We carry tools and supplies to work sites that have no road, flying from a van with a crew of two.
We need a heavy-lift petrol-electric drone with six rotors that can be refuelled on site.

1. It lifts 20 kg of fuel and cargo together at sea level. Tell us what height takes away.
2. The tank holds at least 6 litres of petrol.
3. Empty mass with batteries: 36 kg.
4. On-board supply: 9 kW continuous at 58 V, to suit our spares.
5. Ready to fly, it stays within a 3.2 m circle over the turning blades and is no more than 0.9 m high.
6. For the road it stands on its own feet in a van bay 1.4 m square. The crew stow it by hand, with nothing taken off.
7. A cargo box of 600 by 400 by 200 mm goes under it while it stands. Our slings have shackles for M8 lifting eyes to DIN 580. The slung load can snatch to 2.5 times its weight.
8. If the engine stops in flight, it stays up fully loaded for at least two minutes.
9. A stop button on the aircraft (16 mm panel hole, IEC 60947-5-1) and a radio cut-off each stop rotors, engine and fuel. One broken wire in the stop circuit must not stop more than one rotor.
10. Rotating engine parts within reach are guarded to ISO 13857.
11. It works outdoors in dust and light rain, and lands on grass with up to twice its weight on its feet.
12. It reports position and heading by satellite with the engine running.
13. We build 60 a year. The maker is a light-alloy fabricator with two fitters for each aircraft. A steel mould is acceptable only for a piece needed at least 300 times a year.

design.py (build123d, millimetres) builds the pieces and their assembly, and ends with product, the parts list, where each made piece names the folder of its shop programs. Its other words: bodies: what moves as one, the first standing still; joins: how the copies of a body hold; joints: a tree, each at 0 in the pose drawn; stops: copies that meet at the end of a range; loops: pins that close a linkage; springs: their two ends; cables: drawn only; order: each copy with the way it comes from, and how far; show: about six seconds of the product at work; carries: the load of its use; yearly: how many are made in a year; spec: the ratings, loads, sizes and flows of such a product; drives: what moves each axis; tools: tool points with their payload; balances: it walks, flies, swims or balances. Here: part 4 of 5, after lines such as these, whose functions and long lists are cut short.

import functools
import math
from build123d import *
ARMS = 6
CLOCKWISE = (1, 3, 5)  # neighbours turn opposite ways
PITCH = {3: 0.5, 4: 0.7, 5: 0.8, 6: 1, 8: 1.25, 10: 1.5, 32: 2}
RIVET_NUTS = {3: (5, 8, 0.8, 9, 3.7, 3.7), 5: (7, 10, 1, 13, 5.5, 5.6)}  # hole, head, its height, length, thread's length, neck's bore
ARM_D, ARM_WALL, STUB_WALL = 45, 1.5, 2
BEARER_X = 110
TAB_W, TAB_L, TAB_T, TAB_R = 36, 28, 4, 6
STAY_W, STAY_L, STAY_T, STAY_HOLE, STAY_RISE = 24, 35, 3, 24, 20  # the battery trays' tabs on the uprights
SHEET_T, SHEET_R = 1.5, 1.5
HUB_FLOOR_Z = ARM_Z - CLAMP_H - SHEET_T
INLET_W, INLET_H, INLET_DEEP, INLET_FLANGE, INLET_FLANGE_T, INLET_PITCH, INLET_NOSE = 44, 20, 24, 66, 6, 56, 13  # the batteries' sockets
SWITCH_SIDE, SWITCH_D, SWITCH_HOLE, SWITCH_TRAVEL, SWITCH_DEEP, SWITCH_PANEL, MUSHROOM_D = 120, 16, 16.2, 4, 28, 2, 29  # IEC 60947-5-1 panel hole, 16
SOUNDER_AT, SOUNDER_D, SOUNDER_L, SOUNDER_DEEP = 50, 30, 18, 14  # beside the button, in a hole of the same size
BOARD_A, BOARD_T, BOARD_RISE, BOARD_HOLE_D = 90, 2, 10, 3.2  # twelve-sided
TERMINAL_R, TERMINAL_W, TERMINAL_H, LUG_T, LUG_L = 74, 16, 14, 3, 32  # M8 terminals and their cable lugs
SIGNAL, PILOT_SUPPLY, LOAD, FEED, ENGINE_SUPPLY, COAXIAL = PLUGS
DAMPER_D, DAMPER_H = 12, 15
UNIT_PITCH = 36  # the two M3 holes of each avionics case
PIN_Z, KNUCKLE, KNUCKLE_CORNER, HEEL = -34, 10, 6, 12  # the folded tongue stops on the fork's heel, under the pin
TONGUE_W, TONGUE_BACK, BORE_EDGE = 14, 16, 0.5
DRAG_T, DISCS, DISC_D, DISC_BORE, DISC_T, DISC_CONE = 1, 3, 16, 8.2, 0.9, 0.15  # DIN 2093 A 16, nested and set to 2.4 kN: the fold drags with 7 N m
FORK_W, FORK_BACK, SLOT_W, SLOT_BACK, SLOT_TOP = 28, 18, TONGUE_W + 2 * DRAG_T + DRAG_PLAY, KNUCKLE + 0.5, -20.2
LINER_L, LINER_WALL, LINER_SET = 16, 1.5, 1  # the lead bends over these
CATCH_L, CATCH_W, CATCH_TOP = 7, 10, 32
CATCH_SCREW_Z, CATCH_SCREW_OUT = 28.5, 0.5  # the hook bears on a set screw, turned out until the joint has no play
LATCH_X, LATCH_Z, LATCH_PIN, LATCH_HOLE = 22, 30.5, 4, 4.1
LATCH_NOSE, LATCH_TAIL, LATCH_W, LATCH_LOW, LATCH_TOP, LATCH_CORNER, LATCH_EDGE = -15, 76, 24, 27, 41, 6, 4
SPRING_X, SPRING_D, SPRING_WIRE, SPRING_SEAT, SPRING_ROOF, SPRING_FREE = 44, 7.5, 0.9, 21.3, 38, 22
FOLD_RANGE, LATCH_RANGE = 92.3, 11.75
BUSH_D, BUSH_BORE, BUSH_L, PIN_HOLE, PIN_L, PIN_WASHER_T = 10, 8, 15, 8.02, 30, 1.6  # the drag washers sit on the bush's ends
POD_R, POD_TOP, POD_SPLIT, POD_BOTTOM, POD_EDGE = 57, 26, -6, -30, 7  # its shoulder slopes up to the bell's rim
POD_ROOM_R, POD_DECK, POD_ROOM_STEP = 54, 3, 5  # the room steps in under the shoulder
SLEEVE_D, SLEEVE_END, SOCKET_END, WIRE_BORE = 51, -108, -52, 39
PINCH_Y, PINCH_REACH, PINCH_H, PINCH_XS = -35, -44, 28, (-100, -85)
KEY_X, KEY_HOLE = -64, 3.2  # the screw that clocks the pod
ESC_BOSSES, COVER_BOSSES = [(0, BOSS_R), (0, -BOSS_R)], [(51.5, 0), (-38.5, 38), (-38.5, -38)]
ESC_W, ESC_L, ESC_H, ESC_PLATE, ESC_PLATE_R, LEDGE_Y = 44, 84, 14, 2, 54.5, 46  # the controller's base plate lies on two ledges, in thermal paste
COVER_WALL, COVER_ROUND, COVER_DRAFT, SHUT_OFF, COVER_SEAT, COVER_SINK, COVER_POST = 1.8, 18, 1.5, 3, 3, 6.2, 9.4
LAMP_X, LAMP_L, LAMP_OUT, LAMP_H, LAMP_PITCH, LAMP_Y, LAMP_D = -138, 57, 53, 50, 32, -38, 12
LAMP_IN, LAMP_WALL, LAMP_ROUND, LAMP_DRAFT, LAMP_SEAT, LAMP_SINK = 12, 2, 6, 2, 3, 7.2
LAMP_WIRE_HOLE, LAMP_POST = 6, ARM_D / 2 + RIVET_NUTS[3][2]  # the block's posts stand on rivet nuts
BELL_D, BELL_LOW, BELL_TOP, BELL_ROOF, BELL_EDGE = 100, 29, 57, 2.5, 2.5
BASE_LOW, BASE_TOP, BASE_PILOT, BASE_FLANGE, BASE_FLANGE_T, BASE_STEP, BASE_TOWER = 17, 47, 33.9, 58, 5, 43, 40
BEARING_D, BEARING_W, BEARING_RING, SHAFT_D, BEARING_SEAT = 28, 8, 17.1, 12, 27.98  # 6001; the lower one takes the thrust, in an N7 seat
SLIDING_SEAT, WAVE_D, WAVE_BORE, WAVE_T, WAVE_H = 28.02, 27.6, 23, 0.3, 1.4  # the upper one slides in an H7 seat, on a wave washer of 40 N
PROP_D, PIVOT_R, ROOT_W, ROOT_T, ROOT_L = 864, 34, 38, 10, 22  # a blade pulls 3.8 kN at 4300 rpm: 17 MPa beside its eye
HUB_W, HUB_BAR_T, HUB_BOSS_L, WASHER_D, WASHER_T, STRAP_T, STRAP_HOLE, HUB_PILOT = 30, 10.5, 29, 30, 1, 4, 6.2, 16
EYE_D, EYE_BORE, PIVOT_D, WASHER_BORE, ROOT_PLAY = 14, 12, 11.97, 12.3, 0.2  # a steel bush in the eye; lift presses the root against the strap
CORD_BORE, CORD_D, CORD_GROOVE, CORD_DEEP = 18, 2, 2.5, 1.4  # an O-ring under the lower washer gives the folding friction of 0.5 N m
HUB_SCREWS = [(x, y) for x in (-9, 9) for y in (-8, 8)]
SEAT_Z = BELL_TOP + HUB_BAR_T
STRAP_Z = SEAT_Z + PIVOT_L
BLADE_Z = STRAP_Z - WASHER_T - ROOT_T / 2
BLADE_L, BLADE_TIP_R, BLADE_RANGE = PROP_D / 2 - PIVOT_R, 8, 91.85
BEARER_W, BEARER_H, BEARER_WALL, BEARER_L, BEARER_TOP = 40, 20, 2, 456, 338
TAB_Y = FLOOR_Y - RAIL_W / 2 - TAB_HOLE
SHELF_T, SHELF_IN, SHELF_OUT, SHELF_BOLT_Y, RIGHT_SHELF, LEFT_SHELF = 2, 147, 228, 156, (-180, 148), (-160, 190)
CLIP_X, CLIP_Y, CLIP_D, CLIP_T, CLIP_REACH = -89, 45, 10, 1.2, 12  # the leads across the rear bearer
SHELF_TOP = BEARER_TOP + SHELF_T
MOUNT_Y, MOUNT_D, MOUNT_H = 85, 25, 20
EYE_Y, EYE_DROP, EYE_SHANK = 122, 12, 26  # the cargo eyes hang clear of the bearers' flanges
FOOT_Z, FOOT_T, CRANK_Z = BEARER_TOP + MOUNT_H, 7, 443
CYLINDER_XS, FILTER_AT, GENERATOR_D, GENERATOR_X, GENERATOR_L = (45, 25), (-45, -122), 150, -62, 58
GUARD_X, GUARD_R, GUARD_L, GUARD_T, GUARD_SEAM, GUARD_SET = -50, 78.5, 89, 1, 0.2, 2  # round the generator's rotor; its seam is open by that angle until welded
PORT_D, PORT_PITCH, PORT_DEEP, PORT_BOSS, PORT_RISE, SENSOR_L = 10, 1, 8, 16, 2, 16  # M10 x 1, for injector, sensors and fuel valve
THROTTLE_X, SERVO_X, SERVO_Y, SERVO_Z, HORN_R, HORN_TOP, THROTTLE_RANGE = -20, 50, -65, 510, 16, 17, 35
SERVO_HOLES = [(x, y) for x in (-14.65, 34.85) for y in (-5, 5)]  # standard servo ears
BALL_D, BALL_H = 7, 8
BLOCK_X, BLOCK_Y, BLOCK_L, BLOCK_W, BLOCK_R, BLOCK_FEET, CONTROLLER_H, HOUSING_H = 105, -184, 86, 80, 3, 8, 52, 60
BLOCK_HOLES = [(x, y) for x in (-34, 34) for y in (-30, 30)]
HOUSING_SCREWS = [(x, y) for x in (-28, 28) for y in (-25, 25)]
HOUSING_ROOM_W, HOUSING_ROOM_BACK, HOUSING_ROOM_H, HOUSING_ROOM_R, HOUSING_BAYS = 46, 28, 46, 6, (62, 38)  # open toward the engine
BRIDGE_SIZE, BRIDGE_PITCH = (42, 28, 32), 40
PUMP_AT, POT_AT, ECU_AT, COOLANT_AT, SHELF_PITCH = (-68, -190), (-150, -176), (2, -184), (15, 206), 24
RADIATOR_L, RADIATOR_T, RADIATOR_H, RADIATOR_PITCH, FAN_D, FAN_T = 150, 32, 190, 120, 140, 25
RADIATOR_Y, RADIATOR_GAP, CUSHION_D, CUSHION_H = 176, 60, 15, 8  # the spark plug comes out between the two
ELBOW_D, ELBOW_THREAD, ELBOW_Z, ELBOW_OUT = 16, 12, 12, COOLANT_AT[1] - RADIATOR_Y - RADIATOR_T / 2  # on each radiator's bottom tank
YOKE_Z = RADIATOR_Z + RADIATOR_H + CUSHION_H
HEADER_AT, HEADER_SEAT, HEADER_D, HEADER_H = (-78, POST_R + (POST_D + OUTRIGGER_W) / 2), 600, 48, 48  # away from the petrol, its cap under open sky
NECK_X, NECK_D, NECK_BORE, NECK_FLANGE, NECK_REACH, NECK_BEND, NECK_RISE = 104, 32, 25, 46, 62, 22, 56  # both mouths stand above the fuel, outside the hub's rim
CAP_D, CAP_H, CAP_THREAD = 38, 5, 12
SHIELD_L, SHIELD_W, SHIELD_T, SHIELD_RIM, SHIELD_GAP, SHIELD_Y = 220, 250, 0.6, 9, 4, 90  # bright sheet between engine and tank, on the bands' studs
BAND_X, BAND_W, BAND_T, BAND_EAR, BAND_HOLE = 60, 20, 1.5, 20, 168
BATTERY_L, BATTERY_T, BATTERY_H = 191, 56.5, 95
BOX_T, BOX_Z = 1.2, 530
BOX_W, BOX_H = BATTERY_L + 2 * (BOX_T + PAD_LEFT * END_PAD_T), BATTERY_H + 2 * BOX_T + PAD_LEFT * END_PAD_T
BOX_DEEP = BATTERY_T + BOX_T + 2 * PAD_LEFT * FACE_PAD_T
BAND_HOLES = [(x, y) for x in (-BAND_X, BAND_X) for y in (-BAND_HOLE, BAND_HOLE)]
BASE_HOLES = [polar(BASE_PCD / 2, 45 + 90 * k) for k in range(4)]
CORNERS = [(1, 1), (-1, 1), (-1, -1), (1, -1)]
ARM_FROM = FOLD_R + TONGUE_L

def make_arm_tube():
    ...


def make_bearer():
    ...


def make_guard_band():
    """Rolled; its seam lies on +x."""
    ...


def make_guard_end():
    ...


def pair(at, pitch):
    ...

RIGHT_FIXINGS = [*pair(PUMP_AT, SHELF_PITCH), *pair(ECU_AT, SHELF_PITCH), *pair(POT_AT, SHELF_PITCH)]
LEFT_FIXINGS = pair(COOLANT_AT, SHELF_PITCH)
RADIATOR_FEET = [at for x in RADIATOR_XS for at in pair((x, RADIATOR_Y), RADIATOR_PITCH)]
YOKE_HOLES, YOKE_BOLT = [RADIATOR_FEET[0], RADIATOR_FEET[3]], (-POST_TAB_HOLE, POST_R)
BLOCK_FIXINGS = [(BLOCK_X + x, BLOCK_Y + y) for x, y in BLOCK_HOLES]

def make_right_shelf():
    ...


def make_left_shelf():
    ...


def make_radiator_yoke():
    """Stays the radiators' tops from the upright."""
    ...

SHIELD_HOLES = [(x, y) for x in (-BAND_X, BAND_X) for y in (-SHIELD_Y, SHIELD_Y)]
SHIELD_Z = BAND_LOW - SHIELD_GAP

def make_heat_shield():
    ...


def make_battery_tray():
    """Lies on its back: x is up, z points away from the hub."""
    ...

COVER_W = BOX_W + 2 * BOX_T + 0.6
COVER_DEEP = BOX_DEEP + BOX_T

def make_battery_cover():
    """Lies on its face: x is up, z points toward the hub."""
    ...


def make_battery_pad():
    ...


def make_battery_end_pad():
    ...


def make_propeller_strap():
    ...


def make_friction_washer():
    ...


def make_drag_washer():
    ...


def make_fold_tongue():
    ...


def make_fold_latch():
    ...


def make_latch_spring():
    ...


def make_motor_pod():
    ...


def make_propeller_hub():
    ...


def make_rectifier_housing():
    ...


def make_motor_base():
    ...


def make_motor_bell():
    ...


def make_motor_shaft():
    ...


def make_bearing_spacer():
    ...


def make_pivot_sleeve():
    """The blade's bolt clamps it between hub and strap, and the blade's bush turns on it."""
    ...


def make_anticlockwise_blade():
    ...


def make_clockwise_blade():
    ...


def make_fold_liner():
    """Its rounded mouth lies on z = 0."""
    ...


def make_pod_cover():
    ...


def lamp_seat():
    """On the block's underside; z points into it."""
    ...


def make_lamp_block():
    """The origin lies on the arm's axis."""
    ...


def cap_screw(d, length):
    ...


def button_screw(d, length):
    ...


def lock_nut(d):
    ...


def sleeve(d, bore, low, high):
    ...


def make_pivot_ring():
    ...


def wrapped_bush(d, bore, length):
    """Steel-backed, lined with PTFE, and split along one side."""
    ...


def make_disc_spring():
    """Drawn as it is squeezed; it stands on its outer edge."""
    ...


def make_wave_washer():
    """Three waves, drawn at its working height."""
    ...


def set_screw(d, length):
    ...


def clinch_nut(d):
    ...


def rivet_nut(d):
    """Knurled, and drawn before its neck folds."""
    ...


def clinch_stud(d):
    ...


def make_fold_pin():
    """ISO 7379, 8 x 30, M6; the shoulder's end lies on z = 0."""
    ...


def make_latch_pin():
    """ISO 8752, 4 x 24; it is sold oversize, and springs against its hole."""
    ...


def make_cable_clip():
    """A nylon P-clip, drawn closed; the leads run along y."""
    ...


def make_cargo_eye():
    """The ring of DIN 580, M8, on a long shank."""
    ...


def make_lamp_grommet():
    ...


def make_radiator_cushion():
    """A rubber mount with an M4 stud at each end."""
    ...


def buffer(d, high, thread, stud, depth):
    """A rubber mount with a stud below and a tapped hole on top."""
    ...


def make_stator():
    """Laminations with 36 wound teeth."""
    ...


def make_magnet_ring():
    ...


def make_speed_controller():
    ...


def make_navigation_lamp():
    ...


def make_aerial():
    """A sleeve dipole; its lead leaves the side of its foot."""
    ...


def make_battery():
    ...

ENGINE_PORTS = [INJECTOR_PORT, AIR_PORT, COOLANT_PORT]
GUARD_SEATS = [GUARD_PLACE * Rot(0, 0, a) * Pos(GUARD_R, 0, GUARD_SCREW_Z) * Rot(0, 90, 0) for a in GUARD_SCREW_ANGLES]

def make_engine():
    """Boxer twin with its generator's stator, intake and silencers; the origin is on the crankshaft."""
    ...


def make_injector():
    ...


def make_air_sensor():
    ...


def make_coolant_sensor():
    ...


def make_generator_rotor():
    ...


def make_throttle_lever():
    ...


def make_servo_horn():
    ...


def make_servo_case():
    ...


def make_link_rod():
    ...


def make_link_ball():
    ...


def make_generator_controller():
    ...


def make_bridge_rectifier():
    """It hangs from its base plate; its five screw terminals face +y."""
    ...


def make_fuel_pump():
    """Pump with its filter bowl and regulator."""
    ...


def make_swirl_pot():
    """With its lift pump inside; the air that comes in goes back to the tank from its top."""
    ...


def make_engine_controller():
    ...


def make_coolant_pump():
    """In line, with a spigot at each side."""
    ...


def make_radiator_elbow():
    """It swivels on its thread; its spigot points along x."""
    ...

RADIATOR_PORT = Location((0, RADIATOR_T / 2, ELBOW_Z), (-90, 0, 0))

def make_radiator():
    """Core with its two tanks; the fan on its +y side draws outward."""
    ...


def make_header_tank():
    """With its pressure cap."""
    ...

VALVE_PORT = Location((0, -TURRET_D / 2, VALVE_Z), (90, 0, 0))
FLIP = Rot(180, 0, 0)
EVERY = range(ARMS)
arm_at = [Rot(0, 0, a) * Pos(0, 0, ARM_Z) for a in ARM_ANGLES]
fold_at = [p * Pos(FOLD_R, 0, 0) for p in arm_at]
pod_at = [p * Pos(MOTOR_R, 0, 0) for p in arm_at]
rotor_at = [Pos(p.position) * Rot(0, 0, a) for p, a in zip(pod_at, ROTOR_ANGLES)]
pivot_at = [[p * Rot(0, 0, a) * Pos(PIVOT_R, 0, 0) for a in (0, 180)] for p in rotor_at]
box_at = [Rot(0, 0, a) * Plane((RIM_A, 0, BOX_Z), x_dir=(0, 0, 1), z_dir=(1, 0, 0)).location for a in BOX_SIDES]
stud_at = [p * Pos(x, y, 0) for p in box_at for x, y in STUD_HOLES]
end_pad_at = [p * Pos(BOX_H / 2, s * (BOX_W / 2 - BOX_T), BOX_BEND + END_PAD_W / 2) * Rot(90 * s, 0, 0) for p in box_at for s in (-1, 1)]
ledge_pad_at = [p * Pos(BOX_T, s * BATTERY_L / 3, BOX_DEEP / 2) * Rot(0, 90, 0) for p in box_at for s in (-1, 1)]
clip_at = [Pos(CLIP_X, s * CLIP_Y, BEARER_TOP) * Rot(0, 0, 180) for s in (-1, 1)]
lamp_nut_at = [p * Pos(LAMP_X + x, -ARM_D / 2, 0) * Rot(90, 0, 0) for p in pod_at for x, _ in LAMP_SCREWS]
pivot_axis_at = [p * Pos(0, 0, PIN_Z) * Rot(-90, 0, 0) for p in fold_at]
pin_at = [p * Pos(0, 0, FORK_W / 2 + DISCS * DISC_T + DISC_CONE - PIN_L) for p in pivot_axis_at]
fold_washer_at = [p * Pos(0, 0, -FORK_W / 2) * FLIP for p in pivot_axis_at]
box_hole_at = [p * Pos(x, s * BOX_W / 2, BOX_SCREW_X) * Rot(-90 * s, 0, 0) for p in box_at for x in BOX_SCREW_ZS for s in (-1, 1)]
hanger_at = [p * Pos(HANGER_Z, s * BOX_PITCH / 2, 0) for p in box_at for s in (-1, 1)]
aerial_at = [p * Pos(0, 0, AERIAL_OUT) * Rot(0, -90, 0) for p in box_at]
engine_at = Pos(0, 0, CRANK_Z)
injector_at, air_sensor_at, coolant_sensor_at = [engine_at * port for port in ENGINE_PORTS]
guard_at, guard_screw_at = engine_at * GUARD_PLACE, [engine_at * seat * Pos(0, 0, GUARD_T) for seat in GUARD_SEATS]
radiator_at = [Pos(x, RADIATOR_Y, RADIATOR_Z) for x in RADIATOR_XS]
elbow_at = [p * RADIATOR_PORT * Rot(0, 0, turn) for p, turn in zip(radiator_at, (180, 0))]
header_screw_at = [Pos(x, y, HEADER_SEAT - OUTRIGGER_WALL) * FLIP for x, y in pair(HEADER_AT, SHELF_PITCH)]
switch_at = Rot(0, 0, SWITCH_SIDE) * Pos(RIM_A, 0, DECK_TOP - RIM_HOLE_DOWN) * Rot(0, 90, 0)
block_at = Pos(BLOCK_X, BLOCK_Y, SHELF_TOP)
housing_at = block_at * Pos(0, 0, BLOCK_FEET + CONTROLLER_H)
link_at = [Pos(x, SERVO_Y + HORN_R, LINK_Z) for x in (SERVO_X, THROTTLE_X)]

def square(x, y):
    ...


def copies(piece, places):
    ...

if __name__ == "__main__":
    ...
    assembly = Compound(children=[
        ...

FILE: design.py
        Pos(0, 0, SHIELD_Z) * FLIP * make_heat_shield(),  # Heat shield-1
        *copies(lock_nut(4), [Pos(x, y, SHIELD_Z - SHIELD_T) * FLIP for x, y in SHIELD_HOLES]),  # Shield nut
        *copies(button_screw(5, 8), [Pos(x, y, HUB_FLOOR_Z - BAND_T) * FLIP for x, y in BAND_HOLES] + [p * Pos(0, 0, BOX_T) for p in hanger_at]),  # Hub screw
        *copies(make_battery_tray(), box_at),  # Battery tray
        *copies(clinch_nut(4), [p * Pos(0, 0, -BOX_T) * FLIP for p in box_hole_at]),  # Tray clinch nut
        *copies(clinch_stud(5), [p * Pos(0, 0, BOX_T) * FLIP for p in stud_at]),  # Tray stud
        *copies(lock_nut(5), [p * Pos(0, 0, -STAY_T) * FLIP for p in stud_at]),  # Tray nut
        *copies(make_aerial(), aerial_at),  # Aerial
        *copies(button_screw(4, 8), [p * Pos(0, 0, -BOX_T) * FLIP for p in aerial_at]),  # Aerial screw
        *copies(make_battery(), [p * Pos(BOX_H - BOX_T - BATTERY_H, 0, (BOX_T + BOX_DEEP - BATTERY_T) / 2) for p in box_at]),  # Battery
        *copies(make_battery_pad(), [p * Pos(BOX_H / 2, 0, z) * Rot(a, 0, 0) for z, a in ((BOX_DEEP, 180), (BOX_T, 0)) for p in box_at]),  # Battery pad
        *copies(make_battery_end_pad(), end_pad_at + ledge_pad_at),  # Battery end pad
        *copies(make_battery_cover(), [p * Pos(0, 0, COVER_DEEP) * FLIP for p in box_at]),  # Battery cover
        *copies(button_screw(4, 6), [p * Pos(0, 0, (COVER_W - BOX_W) / 2) for p in box_hole_at]),  # Battery screw
        *copies(make_bearer(), [Pos(x, 0, BEARER_TOP) * Rot(0, 0, 90) * FLIP for x in (BEARER_X, -BEARER_X)]),  # Bearer
        Pos(0, 0, BEARER_TOP) * make_left_shelf(),  # Left shelf-1
        Pos(0, 0, BEARER_TOP) * Rot(0, 0, 180) * make_right_shelf(),  # Right shelf-1
        *copies(button_screw(5, 12), [Pos(x, y, SHELF_TOP) for x, y in square(BEARER_X, SHELF_BOLT_Y)]),  # Shelf bolt
        *copies(lock_nut(5), [Pos(x, y, BEARER_TOP - BEARER_WALL) * FLIP for x, y in square(BEARER_X, SHELF_BOLT_Y)]),  # Shelf nut
        *copies(button_screw(6, 20), [Pos(x, y, SHELF_TOP + TAB_T) for x, y in square(BEARER_X, TAB_Y)]),  # Bearer bolt
        *copies(lock_nut(6), [Pos(x, y, BEARER_TOP - BEARER_WALL) * FLIP for x, y in square(BEARER_X, TAB_Y)]),  # Bearer nut
        *copies(make_cable_clip(), clip_at),  # Cable clip
        *copies(button_screw(4, 12), [p * Pos(CLIP_REACH, 0, 2 * CLIP_T + 0.2) for p in clip_at]),  # Clip screw
        *copies(lock_nut(4), [p * Pos(CLIP_REACH, 0, -BEARER_WALL) * FLIP for p in clip_at]),  # Clip nut
        *copies(make_cargo_eye(), [Pos(x, y, BEARER_TOP - BEARER_WALL - EYE_DROP) * Rot(180, 0, 90) for x, y in square(BEARER_X, EYE_Y)]),  # Cargo eye
        *copies(sleeve(20, 8.4, -EYE_DROP, 0), [Pos(x, y, BEARER_TOP - BEARER_WALL) for x, y in square(BEARER_X, EYE_Y)]),  # Eye spacer
        *copies(lock_nut(8), [Pos(x, y, BEARER_TOP) for x, y in square(BEARER_X, EYE_Y)]),  # Eye nut
        *copies(buffer(MOUNT_D, MOUNT_H, 6, 18, 6), [Pos(x, y, BEARER_TOP) for x, y in square(BEARER_X, MOUNT_Y)]),  # Engine mount
        *copies(lock_nut(6), [Pos(x, y, BEARER_TOP - BEARER_WALL) * FLIP for x, y in square(BEARER_X, MOUNT_Y)]),  # Mount nut
        *copies(cap_screw(6, 12), [Pos(x, y, FOOT_Z + FOOT_T) for x, y in square(BEARER_X, MOUNT_Y)]),  # Engine screw
        engine_at * make_engine(),  # Engine-1
        injector_at * make_injector(),  # Injector-1
        air_sensor_at * make_air_sensor(),  # Air sensor-1
        coolant_sensor_at * make_coolant_sensor(),  # Coolant sensor-1
        guard_at * make_guard_band(),  # Guard band-1
        guard_at * Pos(0, 0, GUARD_L - GUARD_SET) * make_guard_end(),  # Guard end-1
        *copies(button_screw(4, 8), guard_screw_at),  # Guard screw
        Pos(GENERATOR_X, 0, CRANK_Z) * Rot(0, -90, 0) * make_generator_rotor(),  # Generator rotor-1
        Pos(THROTTLE_X, SERVO_Y, SERVO_Z) * make_throttle_lever(),  # Throttle lever-1
        Pos(SERVO_X, SERVO_Y, SERVO_Z) * make_servo_case(),  # Servo case-1
        Pos(SERVO_X, SERVO_Y, SERVO_Z) * make_servo_horn(),  # Servo horn-1
        *copies(cap_screw(4, 10), [Pos(SERVO_X + x, SERVO_Y + y, SERVO_Z + 2.5) for x, y in SERVO_HOLES]),  # Servo screw
        link_at[1] * make_link_rod(),  # Link rod-1
        *copies(make_link_ball(), link_at),  # Link ball
        *copies(cap_screw(3, 12), [p * Pos(0, 0, BALL_H / 2) for p in link_at]),  # Link screw
        Pos(*PUMP_AT, SHELF_TOP) * make_fuel_pump(),  # Fuel pump-1
        Pos(*POT_AT, SHELF_TOP) * make_swirl_pot(),  # Swirl pot-1
        Pos(*ECU_AT, SHELF_TOP) * make_engine_controller(),  # Engine controller-1
        Pos(*COOLANT_AT, SHELF_TOP) * make_coolant_pump(),  # Coolant pump-1
        *copies(make_radiator(), radiator_at),  # Radiator
        *copies(make_radiator_elbow(), elbow_at),  # Radiator elbow
        *copies(make_radiator_cushion(), [Pos(x, y, SHELF_TOP) for x, y in RADIATOR_FEET] + [Pos(x, y, YOKE_Z) * FLIP for x, y in YOKE_HOLES]),  # Radiator cushion
        *copies(lock_nut(4), [Pos(x, y, BEARER_TOP) * FLIP for x, y in RADIATOR_FEET] + [Pos(x, y, YOKE_Z + SHELF_T) for x, y in YOKE_HOLES]),  # Cushion nut
        Pos(0, 0, YOKE_Z) * make_radiator_yoke(),  # Radiator yoke-1
        Pos(*YOKE_BOLT, YOKE_Z - STAY_T) * FLIP * button_screw(5, 12),  # Yoke bolt-1
        Pos(*YOKE_BOLT, YOKE_Z + SHELF_T) * lock_nut(5),  # Yoke nut-1
        Pos(*HEADER_AT, HEADER_SEAT) * make_header_tank(),  # Header tank-1
        *copies(cap_screw(4, 8), [Pos(x, y, BEARER_TOP) * FLIP for x, y in RIGHT_FIXINGS + LEFT_FIXINGS + BLOCK_FIXINGS] + header_screw_at),  # Equipment screw
        block_at * make_generator_controller(),  # Generator controller-1
        housing_at * make_rectifier_housing(),  # Rectifier housing-1
        housing_at * Pos(0, 0, HOUSING_ROOM_H) * make_bridge_rectifier(),  # Bridge rectifier-1
        *copies(cap_screw(4, 10), [housing_at * Pos(0, s * BRIDGE_PITCH / 2, HOUSING_ROOM_H - 3) * FLIP for s in (-1, 1)]),  # Bridge screw
        *copies(cap_screw(5, 70), [housing_at * Pos(x, y, HOUSING_H) for x, y in HOUSING_SCREWS]),  # Housing screw
        *copies(make_fold_tongue(), fold_at),  # Fold tongue
        *copies(wrapped_bush(BUSH_D, BUSH_BORE, BUSH_L), [p * Pos(0, 0, -BUSH_L / 2) for p in pivot_axis_at]),  # Fold bush
        *copies(make_drag_washer(), [p * Pos(0, 0, z) for p in pivot_axis_at for z in (TONGUE_W / 2, -TONGUE_W / 2 - DRAG_T)]),  # Drag washer
        *copies(make_disc_spring(), [p * Pos(0, 0, FORK_W / 2 + i * DISC_T) for p in pivot_axis_at for i in range(DISCS)]),  # Disc spring
        *copies(make_fold_pin(), pin_at),  # Fold pin
        *copies(sleeve(12, 6.4, 0, PIN_WASHER_T), fold_washer_at),  # Fold washer
        *copies(lock_nut(6), [p * Pos(0, 0, PIN_WASHER_T) for p in fold_washer_at]),  # Fold nut
        *copies(make_fold_liner(), [p * Pos(s * LINER_SET, 0, 0) * Rot(0, 90 * s, 0) for p in fold_at for s in (-1, 1)]),  # Fold liner
        *copies(set_screw(4, 6), [p * Pos(6 - CATCH_L - CATCH_SCREW_OUT, 0, CATCH_SCREW_Z) * Rot(0, 90, 0) for p in fold_at]),  # Catch screw
        *copies(make_fold_latch(), fold_at),  # Fold latch
        *copies(make_latch_pin(), [p * Pos(LATCH_X, LATCH_W / 2, LATCH_Z) * Rot(-90, 0, 90) for p in fold_at]),  # Latch pin
        *copies(make_latch_spring(), [p * Pos(SPRING_X, 0, SPRING_SEAT) for p in fold_at]),  # Latch spring
        *copies(make_arm_tube(), [p * Pos(ARM_FROM, 0, 0) for p in arm_at]),  # Arm tube
        *copies(make_lamp_grommet(), [p * Pos(LAMP_X, -ARM_D / 2, 0) * Rot(90, 0, 0) for p in pod_at]),  # Lamp grommet
        *copies(rivet_nut(3), lamp_nut_at),  # Lamp nut
        *copies(make_lamp_block(), [p * Pos(LAMP_X, 0, 0) for p in pod_at]),  # Lamp block
        *copies(make_navigation_lamp(), [p * Pos(LAMP_X, 0, 0) * lamp_seat() for p in pod_at]),  # Navigation lamp
        *copies(button_screw(3, 12), [p * Pos(0, 0, LAMP_POST + LAMP_SEAT - ARM_D / 2) for p in lamp_nut_at]),  # Lamp screw
        *copies(make_motor_pod(), pod_at),  # Motor pod
        *copies(cap_screw(5, 25), [p * Pos(x, PINCH_Y, PINCH_H / 2) for p in pod_at for x in PINCH_XS]),  # Pinch screw
        *copies(button_screw(3, 5), [p * Pos(KEY_X, 0, -SLEEVE_D / 2) * FLIP for p in pod_at]),  # Key screw
        *copies(make_speed_controller(), [p * Pos(0, 0, POD_SPLIT) for p in pod_at]),  # Speed controller
        *copies(cap_screw(3, 8), [p * Pos(x, y, POD_SPLIT - ESC_PLATE) * FLIP for p in pod_at for x, y in ESC_BOSSES]),  # Controller screw
        *copies(make_pod_cover(), pod_at),  # Pod cover
        *copies(cap_screw(3, 10), [p * Pos(x, y, POD_SPLIT - COVER_SEAT) * FLIP for p in pod_at for x, y in COVER_BOSSES]),  # Cover screw
        *copies(make_motor_base(), pod_at),  # Motor base
        *copies(cap_screw(4, 8), [p * Pos(x, y, POD_TOP - POD_DECK) * FLIP for p in pod_at for x, y in BASE_HOLES]),  # Motor screw
        *copies(make_stator(), pod_at),  # Stator
        *copies(make_wave_washer(), [p * Pos(0, 0, BASE_TOP - BEARING_W - WAVE_H) for p in pod_at]),  # Wave washer
        *copies(sleeve(BEARING_D, BEARING_RING, 0, BEARING_W), [p * Pos(0, 0, z) for p in pod_at for z in (BASE_LOW, BASE_TOP - BEARING_W)]),  # Bearing outer ring
        *copies(sleeve(BEARING_RING, SHAFT_D, 0, BEARING_W), [p * Pos(0, 0, z) for p in pod_at for z in (BASE_LOW, BASE_TOP - BEARING_W)]),  # Bearing inner ring
        *copies(make_bearing_spacer(), [p * Pos(0, 0, BASE_LOW + BEARING_W) for p in rotor_at]),  # Bearing spacer
        *copies(make_motor_shaft(), rotor_at),  # Motor shaft
        *copies(lock_nut(10), [p * Pos(0, 0, BASE_LOW) * FLIP for p in rotor_at]),  # Shaft nut
        *copies(make_motor_bell(), rotor_at),  # Motor bell
        *copies(make_magnet_ring(), rotor_at),  # Magnet ring
        *copies(make_propeller_hub(), [p * Pos(0, 0, BELL_TOP) for p in rotor_at]),  # Propeller hub
        *copies(make_propeller_strap(), [p * Pos(0, 0, STRAP_Z) for p in rotor_at]),  # Propeller strap
        *copies(button_screw(4, 35), [p * Pos(x, y, STRAP_Z + STRAP_T) for p in rotor_at for x, y in HUB_SCREWS]),  # Propeller screw
        *copies(make_clockwise_blade(), [p * Pos(0, 0, BLADE_Z) for k in EVERY if k in CLOCKWISE for p in pivot_at[k]]),  # Clockwise blade
        *copies(make_anticlockwise_blade(), [p * Pos(0, 0, BLADE_Z) for k in EVERY if k not in CLOCKWISE for p in pivot_at[k]]),  # Anticlockwise blade
        *copies(wrapped_bush(EYE_D, EYE_BORE, ROOT_T), [p * Pos(0, 0, BLADE_Z - ROOT_T / 2) for two in pivot_at for p in two]),  # Blade bush
        *copies(make_pivot_sleeve(), [p * Pos(0, 0, SEAT_Z) for two in pivot_at for p in two]),  # Pivot sleeve
        *copies(make_pivot_ring(), [p * Pos(0, 0, SEAT_Z + (ROOT_PLAY - CORD_DEEP) / 2) for two in pivot_at for p in two]),  # Pivot ring
        *copies(make_friction_washer(), [p * Pos(0, 0, z) for two in pivot_at for p in two for z in (SEAT_Z + ROOT_PLAY, STRAP_Z - WASHER_T)]),  # Friction washer
        *copies(button_screw(6, 25), [p * Pos(0, 0, STRAP_Z + STRAP_T) for two in pivot_at for p in two]),  # Blade bolt
    ])


# ================================================================ the product
BLUE, DARK, BLACK, ANODISED = "#1a58a8 paint", "#23272e paint", "black plastic", "#2b2f36 anodised"
AL, SHEET = "aluminium 6061-T6", "aluminium 5052-H32"
UP, DOWN = [0, 0, 1], [0, 0, -1]
ENGINE_SET = "petrol two-stroke boxer engine 170 cc 10.8 kW, water-cooled, with crank sensor, silencers, tail pipes and permanent-magnet starter-generator motor 58 V 9 kW"
MOTOR_KIT = "frameless brushless outrunner motor 8815, 100 KV, 58 V 4 kW peak"
SWITCH = "emergency stop switch 16 mm, mushroom button, latching, two normally closed gold contacts with direct opening, potted lugs, IP67, 1 A"
SOUNDER = "piezo sounder 5 V 0.2 A, 100 dB at 1 m, IP67, with stem M16 x 1 and nut"
SERVO = "hobby servo standard 55 g, metal gears, 6 V, 1 N m"


def made(name, material, finish, **more):
    return name, {"folder": name.lower().replace(" ", "_"), "material": material, "finish": finish, **more}


def unit(name, sold_as, material, finish, grams, **more):
    return name, {"bought": sold_as, "material": material, "finish": finish, "grams": grams, **more}


def thread(d, at, z0, z1, male=False):
    return {"male": male, "d": d, "pitch": PITCH[d], "from": [*at, z0], "to": [*at, z1]}


def tapped(d, points, z0, z1):
    return [thread(d, at, z0, z1) for at in points]


def port(place=Location(), d=PORT_D, pitch=PORT_PITCH, deep=PORT_DEEP, male=False):
    """A thread that runs in from a face."""
    return {"male": male, "d": d, "pitch": pitch, "from": point(place), "to": point(place, z=-deep)}


def rivet_thread(d):
    _, _, high, length, thread_l, _ = RIVET_NUTS[d]
    return [thread(d, (0, 0), high - length + thread_l, high - length)]


def of(name, *numbers):
    return [f"{name}-{n}" for n in numbers]


def first(name, count):
    return of(name, *range(1, count + 1))


def share(name, k, each=1):
    """The copies of a piece that belong to arm k."""
    return of(name, *range(k * each + 1, (k + 1) * each + 1))


def blades(k):
    return share("Clockwise blade" if k in CLOCKWISE else "Anticlockwise blade", k // 2, 2)


def point(place, x=0, y=0, z=0):
    return [round(v, 3) for v in (place * Pos(x, y, z)).position]


def way(place, x=0, y=0, z=0):
    return [round(v, 5) for v in (place * Pos(x, y, z)).position - place.position]


def put(names, direction=None, travel=0):
    names = [names] if isinstance(names, str) else names
    return {"put": names, "from": list(direction), "travel": travel} if direction else {"put": names}


def lead(names, *moves):
    return {"put": [names] if isinstance(names, str) else names, "path": [list(m) for m in moves]}


def group(name, *steps):
    return {"group": name, "steps": list(steps)}


# Each screw in a tapped hole, clinch nut or rivet nut takes medium threadlocker, and the bracket screws 4 N m. The bearings are sealed, and the board is varnished.
STANDARD = {
    "Bracket screw": "ISO7380 M5x25", "Clamp bolt": "ISO7380 M5x40", "Seat screw": "ISO7380 M5x10", "Hub clinch nut": "CLINCH M5", "Board screw": "ISO4762 M3x6",
    "Avionics screw": "ISO4762 M3x8", "Damper nut": "ISO10511 M3", "Tray screw": "ISO4762 M3x5", "Lug insert": "INSERT M4x6", "Canopy screw": "ISO4762 M4x10",
    "Vent screw": "TAPPING 2.9x9.5", "Hub screw": "ISO7380 M5x8", "Tray clinch nut": "CLINCH M4", "Battery screw": "ISO7380 M4x6", "Shelf bolt": "ISO7380 M5x12",
    "Shelf nut": "ISO7040 M5", "Bearer bolt": "ISO7380 M6x20", "Bearer nut": "ISO7040 M6", "Eye nut": "ISO7040 M8", "Mount nut": "ISO7040 M6", "Engine screw": "ISO4762 M6x12",
    "Servo screw": "ISO4762 M4x10", "Link screw": "ISO4762 M3x12", "Equipment screw": "ISO4762 M4x8", "Bridge screw": "ISO4762 M4x10", "Housing screw": "ISO4762 M5x70",
    "Lamp screw": "ISO7380 M3x12", "Pinch screw": "ISO4762 M5x25", "Key screw": "ISO7380 M3x5", "Controller screw": "ISO4762 M3x8",
    "Cover screw": "ISO4762 M3x10", "Motor screw": "ISO4762 M4x8", "Bearing outer ring": "BEARING 6001", "Bearing inner ring": "BEARING 6001", "Shaft nut": "ISO7040 M10",
    "Propeller screw": "ISO7380 M4x35", "Blade bolt": "ISO7380 M6x25", "Pivot ring": "ORING 18x2", "Fold washer": "ISO7089 M6", "Fold nut": "ISO7040 M6",
    "Grip screw": "TAPPING 2.9x9.5", "Socket screw": "ISO7380 M3x8", "Tray stud": "STUD M5x12", "Tray nut": "ISO7040 M5", "Clip screw": "ISO7380 M4x12", "Clip nut": "ISO10511 M4",
    "Grip cap screw": "TAPPING 2.9x16", "Terminal screw": "ISO7380 M8x12", "Aerial screw": "ISO7380 M4x8", "Cushion nut": "ISO10511 M4", "Yoke bolt": "ISO7380 M5x12",
    "Yoke nut": "ISO7040 M5", "Guard screw": "ISO7380 M4x8", "Catch screw": "ISO4026 M4x6", "Shield stud": "STUD M4x12", "Shield nut": "ISO10511 M4"}
UNIT_THREADS = tapped(3, pair((0, 0), UNIT_PITCH), 0, 8)
SHELF_THREADS = tapped(4, pair((0, 0), SHELF_PITCH), 0, 8)
LEVER_THREAD = [thread(3, (0, HORN_R), HORN_TOP, HORN_TOP - 4)]
CAP_THREADS = [thread(NECK_D, (0, 0), -CAP_THREAD, 0)]
PORT_NIPPLE = [port(deep=PORT_DEEP - 1, male=True)]
BUSH_STOCK = "mild steel strip with sintered bronze and PTFE lining"

PIECES = dict([
    *[made(name, AL, BLUE) for name in ("Side rail", "End rail", "Bearer tab", "Battery tab", "Radiator tab", "Upright", "Arm stub", "Ring tie", "Strut", "Corner diagonal",
                                        "Fold fork", "Leg A", "Leg B",
                                        "Cross brace", "Skid", "Gusset", "Fold tongue", "Fold latch", "Arm tube", "Motor pod")],
    made("Rail saddle", SHEET, BLUE),
    made("Leg bracket", AL, DARK),
    *[made(name, AL, DARK) for name in ("Hub floor", "Bearer", "Left shelf", "Radiator yoke")],
    *[made(name, AL, ANODISED) for name in ("Root clamp", "Root seat")],
    made("Avionics tray", SHEET, ANODISED),
    made("Motor base", AL, ANODISED),
    *[made(name, SHEET, DARK) for name in ("Hub deck", "Tank band", "Battery tray", "Battery cover", "Right shelf", "Bracket shim")],
    made("Heat shield", SHEET, "aluminium"),
    made("Rectifier housing", AL, "#3a434f paint"),
    made("Motor bell", AL, "#7d848c anodised"),
    made("Propeller hub", "aluminium 7075-T6", "#59616b anodised"),
    made("Propeller strap", AL, "#59616b anodised"),
    made("Motor shaft", "stainless steel 303", "stainless steel"),
    made("Bearing spacer", "stainless steel 303", "stainless steel"),
    made("Pivot sleeve", "stainless steel 303", "stainless steel"),
    made("Friction washer", "acetal (POM)", BLACK),
    made("Drag washer", "phenolic laminate", BLACK),  # a phenolic-bonded friction lining, with a friction coefficient of 0.45 dry
    made("Clockwise blade", "PA6-GF30", "#cdd5de plastic"),
    made("Anticlockwise blade", "PA6-GF30", "#cdd5de plastic"),
    made("Canopy", "ASA", "white plastic"),
    made("Canopy lug", "PA12", BLACK),
    *[made(name, "PA12", BLACK) for name in ("Cord grip", "Grip cap", "Fold liner")],
    made("Roof vent", "PA12", BLUE),
    made("Pod cover", "ASA", "#1a58a8 plastic"),
    made("Lamp block", "ASA", "#23272e plastic"),
    made("Fuel tank", "HDPE", BLACK),
    made("Tank pad", "foam", "black foam"),
    made("Battery pad", "foam", "black foam"),
    made("Battery end pad", "foam", "black foam"),
    made("Latch spring", "stainless steel 304", "stainless steel"),
    made("Distribution board", "FR4", "green"),
    made("Header bracket", AL, BLUE),
    made("Bracket packer", SHEET, ANODISED),
    *[made(name, SHEET, DARK) for name in ("Guard band", "Guard end")],
    *[(name, {"bought": size}) for name, size in STANDARD.items()],
    unit("Rivet nut", "blind rivet nut M5, flat head, sheet 0.5-3, steel", "steel", "zinc steel", 1.96, threads=rivet_thread(5)),
    unit("Lamp nut", "blind rivet nut M3, flat head, sheet 0.5-2, steel", "steel", "zinc steel", 0.9, threads=rivet_thread(3)),
    unit("Skid plug", "rubber end plug for tube dia. 28 x 2", "rubber EPDM", "black rubber", 8),
    unit("Standoff", "hexagon standoff M3 x 10, female-female", "brass", "brass", 1.7, threads=[thread(3, (0, 0), 0, BOARD_RISE)]),
    unit("Power socket", "XT90PW board socket, 2 poles, 45 A, 90 A peak", "PA6", "yellow plastic", 8),
    unit("Power plug", "XT90 cable plug, 2 poles, 45 A, 90 A peak", "PA6", "yellow plastic", 9),
    unit("Power terminal", "solder-in board terminal M8, 16 x 16, 25 pins, 300 A, 500 A for 10 s", "brass", "tin-plated brass", 26, threads=[thread(8, (0, 0), TERMINAL_H, 2)]),
    unit("Cable lug", "copper tube cable lug 25 mm2, M8", "copper", "tin-plated copper", 11),
    unit(SIGNAL, "keyed latching signal plug, 2 to 6 poles, 2 A, sealed", "PA6", BLACK, 1),
    unit(PILOT_SUPPLY, "keyed latching 5 V supply plug, 4 poles at 3 mm pitch, 5 A each", "PA6", "white plastic", 1.5),
    unit(LOAD, "keyed latching automotive plug, 2 poles, 13 A, sealed", "PA6", "grey plastic", 3),
    unit(FEED, "XT30 cable plug, 2 poles, 15 A, 30 A peak, 500 V", "PA6", "yellow plastic", 1.2),
    unit(ENGINE_SUPPLY, "XT60 cable plug, 2 poles, 30 A, 60 A peak", "PA6", "yellow plastic", 4),
    unit(COAXIAL, "SMA coaxial plug, 50 ohm", "brass", "brass", 2.5),
    unit("Harness bung", "split rubber cable bung for tube dia. 45 x 2 and cable dia. 12", "rubber EPDM", "black rubber", 9),
    unit("Power module", "DC-DC power module 58 V (XT30) to 12 V 25 A (XT60) and 5 V 5 A, two separate converters, each output fused", "aluminium", DARK, 160, threads=UNIT_THREADS),
    unit("Flight power module", "DC-DC power module 58 V (XT30) to 5 V 5 A, fused", "aluminium", DARK, 45, threads=UNIT_THREADS),
    unit("Radio", "control and telemetry radio 2.4 GHz, 5 V 5 W, two aerial sockets, with a separate cut-off receiver and two normally closed relays, for all drives (two poles) and for the engine",
         "aluminium", DARK, 90, threads=UNIT_THREADS),
    unit("Aerial", "sleeve dipole aerial 2.4 GHz with coaxial lead, M4 foot", "ABS", BLACK, 12, threads=[thread(4, (0, 0), 0, 8)]),
    unit("Satellite antenna", "RTK GNSS receiver with antenna, 5 V 1 W", "ABS", BLACK, 55, threads=UNIT_THREADS),
    unit("Flight controller", "flight controller with gyroscopes, accelerometers and barometer, two supply inputs, two CAN buses, two stop loop inputs, a sounder output, 5 V 5 W", "aluminium", "aluminium", 90,
         threads=UNIT_THREADS),
    unit("Tray damper", "gel vibration mount 12 x 15 M3, 0.6 N/mm, stud and tapped hole", "steel, bonded gel", "black", 4,
         threads=[thread(3, (0, 0), 0, -8, True), thread(3, (0, 0), DAMPER_H, DAMPER_H - 5)]),
    unit("Safety switch", SWITCH, "PA6", "yellow plastic", 12, threads=[port(d=SWITCH_D, deep=12, male=True)]),
    unit("Switch button", SWITCH, "PA6", "red plastic", 6),
    unit("Switch nut", SWITCH, "brass", "nickel", 2.5, threads=[port(Pos(0, 0, -SWITCH_PANEL), SWITCH_D, deep=3)]),
    unit("Sounder", SOUNDER, "ABS", BLACK, 20, threads=[port(d=SWITCH_D, deep=SOUNDER_DEEP, male=True)]),
    unit("Sounder nut", SOUNDER, "brass", "nickel", 2.5, threads=[port(Pos(0, 0, -SWITCH_PANEL), SWITCH_D, deep=3)]),
    unit("Battery socket", "anti-spark panel socket, 2 poles and 4 signal pins, 300 A, 500 A for 10 s", "PA6", BLACK, 45,
         threads=[{"male": False, "d": 3, "pitch": PITCH[3], "from": [-SHEET_T, y, 0], "to": [-SHEET_T - INLET_FLANGE_T, y, 0]} for y, _ in pair((0, 0), INLET_PITCH)]),
    unit("Battery plug", "anti-spark cable plug, 2 poles and 4 signal pins, 300 A, 500 A for 10 s", "PA6", BLACK, 38),
    unit("Cable clip", "nylon P-clip 10 mm, 10 wide, M4, black", "PA6", BLACK, 0.85, flexible=True),
    unit("Tank neck", "spin-weld tank neck dia. 32, 90 degree elbow", "HDPE", BLACK, 36,
         threads=[thread(NECK_D, (NECK_REACH, 0), NECK_RISE - CAP_THREAD - 3, NECK_RISE, True)]),
    unit("Filler cap", "fuel screw cap dia. 32 with FKM seal", "acetal (POM)", BLACK, 10, threads=CAP_THREADS),
    unit("Tank stopper", "screw-on tank head dia. 32 with FKM seal, weighted pick-up, return and level sensor 5 V", "acetal (POM)", BLACK, 70,
         threads=[*CAP_THREADS, port(VALVE_PORT)]),
    unit("Tank vent", "spin-weld tank vent valve dia. 20, low elbow, with fill-limit and roll-over float, bleed and vacuum relief", "HDPE", BLACK, 12),
    unit("Fuel valve", "petrol shut-off solenoid valve 12 V 4 W, normally closed, FKM seat, M10 x 1", "aluminium", DARK, 45, threads=PORT_NIPPLE),
    unit("Shield spacer", "aluminium round spacer M4 x 4, plain, outside 8", "aluminium", "aluminium", 0.4),
    unit("Swirl pot", "petrol swirl pot 0.25 L with lift pump 12 V 8 W", "acetal (POM)", BLACK, 160, threads=SHELF_THREADS),
    unit("Deck grommet", "rubber grommet 32 x 26, 38 across, 2 mm panel", "rubber EPDM", "black rubber", 3),
    unit("Lamp grommet", "rubber grommet 6 x 3, 2 mm panel", "rubber EPDM", "black rubber", 0.2),
    unit("Battery", "lithium polymer pack 7S 25.9 V 12 Ah 25 C, 50 C for 10 s, with 100 V protection board for two in series, balancer, fuse, thermistor and current sensor, "
         "and a galvanically isolated CAN port (500 V) that its data lead feeds",
         "lithium cells", BLACK, 1650),
    unit("Cargo eye", "long-shank eye bolt M8 x 26, 140 kg", "steel", "zinc steel", 55, threads=[thread(8, (0, 0), 0, -EYE_SHANK, True)]),
    unit("Eye spacer", "aluminium round spacer M8 x 12, plain, outside 20", "aluminium", "aluminium", 8.4),
    unit("Engine mount", "vibration mount 25 x 20 M6, oil-resistant, stud 18 mm and tapped hole", "steel, bonded rubber", "black", 28,
         threads=[thread(6, (0, 0), 0, -18, True), thread(6, (0, 0), MOUNT_H, MOUNT_H - 6)]),
    unit("Engine", ENGINE_SET, "aluminium", "#27303d paint", 6400,
         threads=[*tapped(4, [(SERVO_X + x, SERVO_Y + y) for x, y in SERVO_HOLES], SERVO_Z - CRANK_Z, SERVO_Z - CRANK_Z - 10), *map(port, ENGINE_PORTS),
                  *[port(seat, 4, PITCH[4], 10) for seat in GUARD_SEATS]]),
    unit("Injector", "petrol injector 12 V 12 W, 130 g/min at 3 bar, in a holder M10 x 1", "stainless steel 304", DARK, 28, threads=PORT_NIPPLE),
    unit("Air sensor", "intake air temperature and pressure sensor 5 V, M10 x 1", "PBT-GF30", BLACK, 6, threads=PORT_NIPPLE),
    unit("Coolant sensor", "coolant temperature sensor NTC 5 V, to 150 C, M10 x 1", "brass", "brass", 12, threads=PORT_NIPPLE),
    unit("Generator rotor", ENGINE_SET, "steel", DARK, 1600),
    unit("Throttle lever", ENGINE_SET, "brass", "brass", 12, threads=LEVER_THREAD),
    unit("Servo case", SERVO, "PA6-GF30", BLACK, 52),
    unit("Servo horn", SERVO, "aluminium", "aluminium", 3, threads=LEVER_THREAD),
    unit("Link rod", "ball link rod M3 x 70", "steel", "zinc steel", 5),
    unit("Link ball", "ball link rod M3 x 70", "brass", "brass", 1),
    unit("Fuel pump", "petrol injection pump 12 V 20 W, 3 bar, with filter and regulator", "aluminium", DARK, 190, threads=SHELF_THREADS),
    unit("Engine controller", "engine control unit 12 V 25 A (XT60) with injection, ignition and a fuse for each output; ignition, fuel and starter are dead while its run input is low",
         "aluminium", DARK, 160, threads=SHELF_THREADS),
    unit("Coolant pump", "coolant pump 12 V 18 W, in line, two spigots 8 x 16", "PPS-GF40", BLACK, 140, threads=SHELF_THREADS),
    unit("Radiator", "radiator 150 x 190 x 32, 4.5 kW, with guarded fan 12 V 48 W", "aluminium", DARK, 700,
         threads=tapped(4, pair((0, 0), RADIATOR_PITCH), 0, 11) + tapped(4, pair((0, 0), RADIATOR_PITCH), RADIATOR_H, RADIATOR_H - 11) + [port(RADIATOR_PORT, ELBOW_THREAD)]),
    unit("Radiator elbow", "swivel hose elbow M12 x 1 with EPDM seal, spigot 8 x 16", "aluminium", DARK, 9, threads=[port(d=ELBOW_THREAD, deep=PORT_DEEP - 1, male=True)]),
    unit("Radiator cushion", "vibration mount 15 x 8 M4, two studs 10 mm", "steel, bonded rubber", "black", 6,
         threads=[thread(4, (0, 0), 0, -10, True), thread(4, (0, 0), CUSHION_H, CUSHION_H + 10, True)]),
    unit("Header tank", "coolant header tank 0.08 L with filler and pressure cap 1.1 bar", "aluminium", DARK, 75, threads=SHELF_THREADS),
    unit("Generator controller", "generator controller and starter 58 V 160 A, with charge current limit, and over- and undervoltage, heat and overspeed guards", "aluminium",
         "#2f3844 paint", 480,
         threads=tapped(4, BLOCK_HOLES, 0, BLOCK_FEET) + tapped(5, HOUSING_SCREWS, BLOCK_FEET + CONTROLLER_H, BLOCK_FEET + CONTROLLER_H - 13)),
    unit("Bridge rectifier", "three-phase synchronous bridge rectifier module 100 V 200 A, with fuse and screw terminals, loss 60 W", "copper", BLACK, 130),
    unit("Fold bush", "wrapped composite bush 8 x 10 x 15", BUSH_STOCK, "tin-plated steel", 3.2),
    unit("Blade bush", "wrapped composite bush 12 x 14 x 10", BUSH_STOCK, "tin-plated steel", 3.06),
    unit("Disc spring", "disc spring DIN 2093 A, 16 x 8.2 x 0.9, 1010 N", "spring steel 51CrV4", "phosphated, dark grey", 1.05),
    unit("Wave washer", "wave spring washer for bearing 6001, 27.6 x 23 x 0.3, 40 N", "spring steel", "bright steel", 0.431, flexible=True),
    unit("Fold pin", "shoulder screw 8 x 30, M6, ISO 7379, 12.9", "alloy steel 12.9", "blackened steel", 19, threads=[thread(6, (0, 0), -2.6, -11, True)]),
    unit("Latch pin", "slotted spring pin ISO 8752 4 x 24, heavy duty, 11.24 kN", "spring steel", "oiled spring steel", 1.4),
    unit("Navigation lamp", "LED navigation lamp 12 mm, 12 V 1 W", "PC", "clear", 4),
    unit("Speed controller", "brushless speed controller 14S 58 V 80 A, potted, finned, with two CAN ports, a run input that frees its gates while high, and a current-limited 12 V lamp output",
         "aluminium", DARK, 130),
    unit("Stator", MOTOR_KIT, "electrical steel and copper", "copper", 400),
    unit("Magnet ring", MOTOR_KIT, "steel and magnets", "steel", 150),
])

# ---------------------------------------------------------------- bodies, joints and drives
BODIES = {"frame": [], "crankshaft": ["Generator rotor-1"], "servo horn": ["Servo horn-1", "Link ball-1", "Link screw-1"],
          "throttle lever": ["Throttle lever-1", "Link ball-2", "Link screw-2"], "throttle link": ["Link rod-1"], "safety button": ["Switch button-1"]}
JOINTS = [
    {"name": "crankshaft", "type": "hinge", "on": "frame", "moves": "crankshaft", "at": [GENERATOR_X, 0, CRANK_Z], "axis": [1, 0, 0]},
    {"name": "throttle", "type": "hinge", "on": "frame", "moves": "servo horn", "at": [SERVO_X, SERVO_Y, SERVO_Z + 10], "axis": UP, "range": [-THROTTLE_RANGE, THROTTLE_RANGE]},
    {"name": "butterfly", "type": "hinge", "on": "frame", "moves": "throttle lever", "at": [THROTTLE_X, SERVO_Y, SERVO_Z], "axis": UP},
    {"name": "link", "type": "hinge", "on": "servo horn", "moves": "throttle link", "at": point(link_at[0]), "axis": UP},
    {"name": "safety button", "type": "slide", "on": "frame", "moves": "safety button", "at": point(switch_at, z=3), "axis": way(switch_at, z=-1), "range": [0, SWITCH_TRAVEL]}]
DRIVES = [{"joint": "crankshaft", "by": ["Engine-1", "Generator rotor-1"], "rated": 13, "peak": 13.7, "speed": 45000},
          {"joint": "throttle", "by": ["Servo case-1", "Servo horn-1"], "rated": 0.33, "peak": 1, "speed": 350}]
STOPS, SPRINGS = [], []
for k in EVERY:
    n, fold = k + 1, fold_at[k]
    BODIES[f"arm {n}"] = [c for name, each in (("Fold tongue", 1), ("Fold bush", 1), ("Drag washer", 2), ("Arm tube", 1), ("Lamp grommet", 1), ("Lamp block", 1),
                                               ("Navigation lamp", 1), ("Lamp nut", 2), ("Lamp screw", 2), ("Motor pod", 1),
                                               ("Pinch screw", 2), ("Key screw", 1), ("Speed controller", 1), ("Controller screw", 2), ("Pod cover", 1), ("Cover screw", 3),
                                               ("Motor base", 1), ("Motor screw", 4), ("Stator", 1), ("Bearing outer ring", 2), ("Wave washer", 1),
                                               ("Latch spring", 1)) for c in share(name, k, each)]
    BODIES[f"arm {n}"].append(f"Fold liner-{2 * n}")
    BODIES[f"latch {n}"] = [f"Fold latch-{n}", f"Latch pin-{n}"]
    BODIES[f"rotor {n}"] = [c for name, each in (("Motor bell", 1), ("Magnet ring", 1), ("Motor shaft", 1), ("Bearing inner ring", 2), ("Bearing spacer", 1), ("Shaft nut", 1),
                                                 ("Propeller hub", 1),
                                                 ("Propeller strap", 1), ("Propeller screw", 4), ("Friction washer", 4), ("Pivot sleeve", 2), ("Pivot ring", 2),
                                                 ("Blade bolt", 2)) for c in share(name, k, each)]
    JOINTS += [
        {"name": f"fold {n}", "type": "hinge", "on": "frame", "moves": f"arm {n}", "at": point(fold, z=PIN_Z), "axis": way(fold, y=1), "range": [0, FOLD_RANGE],
         "after": {f"latch {n}": LATCH_RANGE}, "holds_by": [f"Fold latch-{n}", f"Fold fork-{n}"]},  # the latch holds it open; the drag washers brake its fall, and keep it folded
        {"name": f"latch {n}", "type": "hinge", "on": f"arm {n}", "moves": f"latch {n}", "at": point(fold, LATCH_X, 0, LATCH_Z), "axis": way(fold, y=1), "range": [0, LATCH_RANGE]},
        {"name": f"rotor {n}", "type": "hinge", "on": f"arm {n}", "moves": f"rotor {n}", "at": point(pod_at[k], z=BASE_TOP), "axis": DOWN if k in CLOCKWISE else UP}]
    DRIVES.append({"joint": f"rotor {n}", "by": [f"Stator-{n}", f"Magnet ring-{n}"], "rated": 4.2, "peak": 7.5, "speed": 25800})
    SPRINGS.append({"copy": f"Latch spring-{n}", "from": [f"arm {n}", point(fold, SPRING_X, 0, SPRING_SEAT)], "to": [f"latch {n}", point(fold, SPRING_X, 0, SPRING_ROOF)]})
    STOPS += [{"joint": f"fold {n}", "at": at, "between": [f"Fold tongue-{n}", f"Fold fork-{n}"]} for at in (0, FOLD_RANGE)]
    STOPS += [{"joint": f"latch {n}", "at": 0, "between": [f"Fold latch-{n}", f"Fold tongue-{n}"]},
              {"joint": f"latch {n}", "at": LATCH_RANGE, "between": [f"Fold latch-{n}", f"Arm tube-{n}"]}]
    for i, letter in enumerate("ab"):
        name, copy = f"blade {n}{letter}", blades(k)[i]
        BODIES[name] = [copy, share("Blade bush", k, 2)[i]]
        JOINTS.append({"name": name, "type": "hinge", "on": f"rotor {n}", "moves": name, "at": point(pivot_at[k][i], z=BLADE_Z), "axis": UP, "range": [-BLADE_RANGE, BLADE_RANGE],
                       "holds_by": [f"Friction washer-{4 * k + 2 * i + 1}", copy]})
        STOPS += [{"joint": name, "at": s * BLADE_RANGE, "between": [copy, f"Propeller hub-{n}"]} for s in (-1, 1)]

# ---------------------------------------------------------------- joins; all welds in metal are TIG, in a jig, before the paint
# Stators and magnet rings sit against shoulders, in a retaining compound for 180 C; the foam pads are self-adhesive.
RAIL_UNDER = ["End rail-1", "Side rail-1", "End rail-2", "End rail-2", "Side rail-2", "End rail-1"]
LEGS = ["Leg A-1", "Leg B-1", "Leg A-2", "Leg B-2"]
SIDE_OF, STAY_POSTS = [1, 1, 2, 2], [1, 6, 4, 3]
WELDS = [(f"Side rail-{a}", f"End rail-{b}") for a in (1, 2) for b in (1, 2)]
WELDS += [("Rail saddle-1", "Side rail-2"), ("Radiator tab-1", "Upright-2"), ("Header bracket-1", "Upright-2"), ("Guard end-1", "Guard band-1")]
WELDS += [("Gusset-1", LEGS[0]), ("Gusset-1", "Skid-1"), ("Gusset-2", LEGS[3]), ("Gusset-2", "Skid-2")]
WELDS += [("Corner diagonal-1", "Upright-1"), ("Corner diagonal-1", "Side rail-1"), ("Corner diagonal-1", "End rail-1"),
          ("Corner diagonal-2", "Upright-4"), ("Corner diagonal-2", "Side rail-2"), ("Corner diagonal-2", "End rail-2")]
for i, leg in enumerate(LEGS):
    WELDS += [(f"Bearer tab-{i + 1}", f"Side rail-{SIDE_OF[i]}"), (f"Battery tab-{i + 1}", f"Upright-{STAY_POSTS[i]}"),
              (leg, f"Leg bracket-{i + 1}"), (leg, f"Skid-{SIDE_OF[i]}"), (leg, f"Cross brace-{1 if CORNERS[i][0] > 0 else 2}")]
JOINS = [[f"Rivet nut-{i + 1}", f"Side rail-{SIDE_OF[i // 2]}", "crimp"] for i in range(8)]
for k in EVERY:
    n = k + 1
    WELDS += [(f"Upright-{n}", RAIL_UNDER[k]), (f"Upright-{n}", f"Arm stub-{n}"), (f"Strut-{n}", f"Upright-{n}"), (f"Strut-{n}", f"Arm stub-{n}"), (f"Ring tie-{n}", f"Arm stub-{n}"),
              (f"Ring tie-{n}", f"Arm stub-{n % ARMS + 1}"), (f"Fold fork-{n}", f"Arm stub-{n}"), (f"Fold tongue-{n}", f"Arm tube-{n}")]
    JOINS += [[f"Fold bush-{n}", f"Fold tongue-{n}", "press"], [f"Latch pin-{n}", f"Fold latch-{n}", "press"], [f"Motor pod-{n}", f"Arm tube-{n}", "clamp"],
              [f"Navigation lamp-{n}", f"Lamp block-{n}", "glue"], [f"Stator-{n}", f"Motor base-{n}", "glue"], [f"Magnet ring-{n}", f"Motor bell-{n}", "glue"],
              [f"Motor shaft-{n}", f"Motor bell-{n}", "press"]]
    JOINS += [[f"Bearing outer ring-{2 * n - 1}", f"Motor base-{n}", "press"], [f"Harness bung-{n}", f"Arm stub-{n}", "press"], [f"Power socket-{n}", "Distribution board-1", "solder"],
              [f"Fold liner-{2 * n - 1}", f"Fold fork-{n}", "glue"], [f"Fold liner-{2 * n}", f"Fold tongue-{n}", "glue"]]
    JOINS += [[nut, f"Arm tube-{n}", "crimp"] for nut in share("Lamp nut", k, 2)] + [[bush, copy, "press"] for bush, copy in zip(share("Blade bush", k, 2), blades(k))]
    JOINS.append([f"Power plug-{n}", f"Power socket-{n}", "press"])  # held by its contacts' springs
JOINS += [[a, b, "weld"] for a, b in WELDS]
for i in range(4):
    n = i + 1
    JOINS += [[f"Skid plug-{n}", f"Skid-{SIDE_OF[i]}", "press"], [f"Hub clinch nut-{n}", "Hub floor-1", "press"], [f"Hub clinch nut-{n + 4}", "Hub deck-1", "press"],
              [f"Tray clinch nut-{n}", "Battery tray-1", "press"], [f"Tray clinch nut-{n + 4}", "Battery tray-2", "press"],
              [f"Tray stud-{n}", f"Battery tray-{1 + i // 2}", "press"], [f"Shield stud-{n}", f"Tank band-{1 + i // 2}", "press"],
              [f"Canopy lug-{n}", "Canopy-1", "glue"], [f"Power terminal-{n}", "Distribution board-1", "solder"]]
    JOINS.append([f"Lug insert-{n}", f"Canopy lug-{n}", "press"])  # knurled, and melted in
for n in (1, 2):
    JOINS += [[f"Tank pad-{n}", "Hub floor-1", "glue"], [f"Battery pad-{n}", f"Battery cover-{n}", "glue"]]
    JOINS += [[pad, f"Battery tray-{n}", "glue"] for pad in (f"Battery pad-{n + 2}", *share("Battery end pad", n - 1, 2), *share("Battery end pad", n + 1, 2))]
    JOINS.append([f"Battery plug-{n}", f"Battery socket-{n}", "press"])  # held by its contacts' springs, and pulled by hand
JOINS += [[fitting, "Fuel tank-1", "weld"] for fitting in ("Tank neck-1", "Tank neck-2", "Tank vent-1")]  # by friction
JACK_OWNERS = {"pilot": "Flight controller-1", "power": "Power module-1", "spare": "Flight power module-1", "radio": "Radio-1", "engine": "Engine controller-1",
               "generator": "Generator controller-1"}
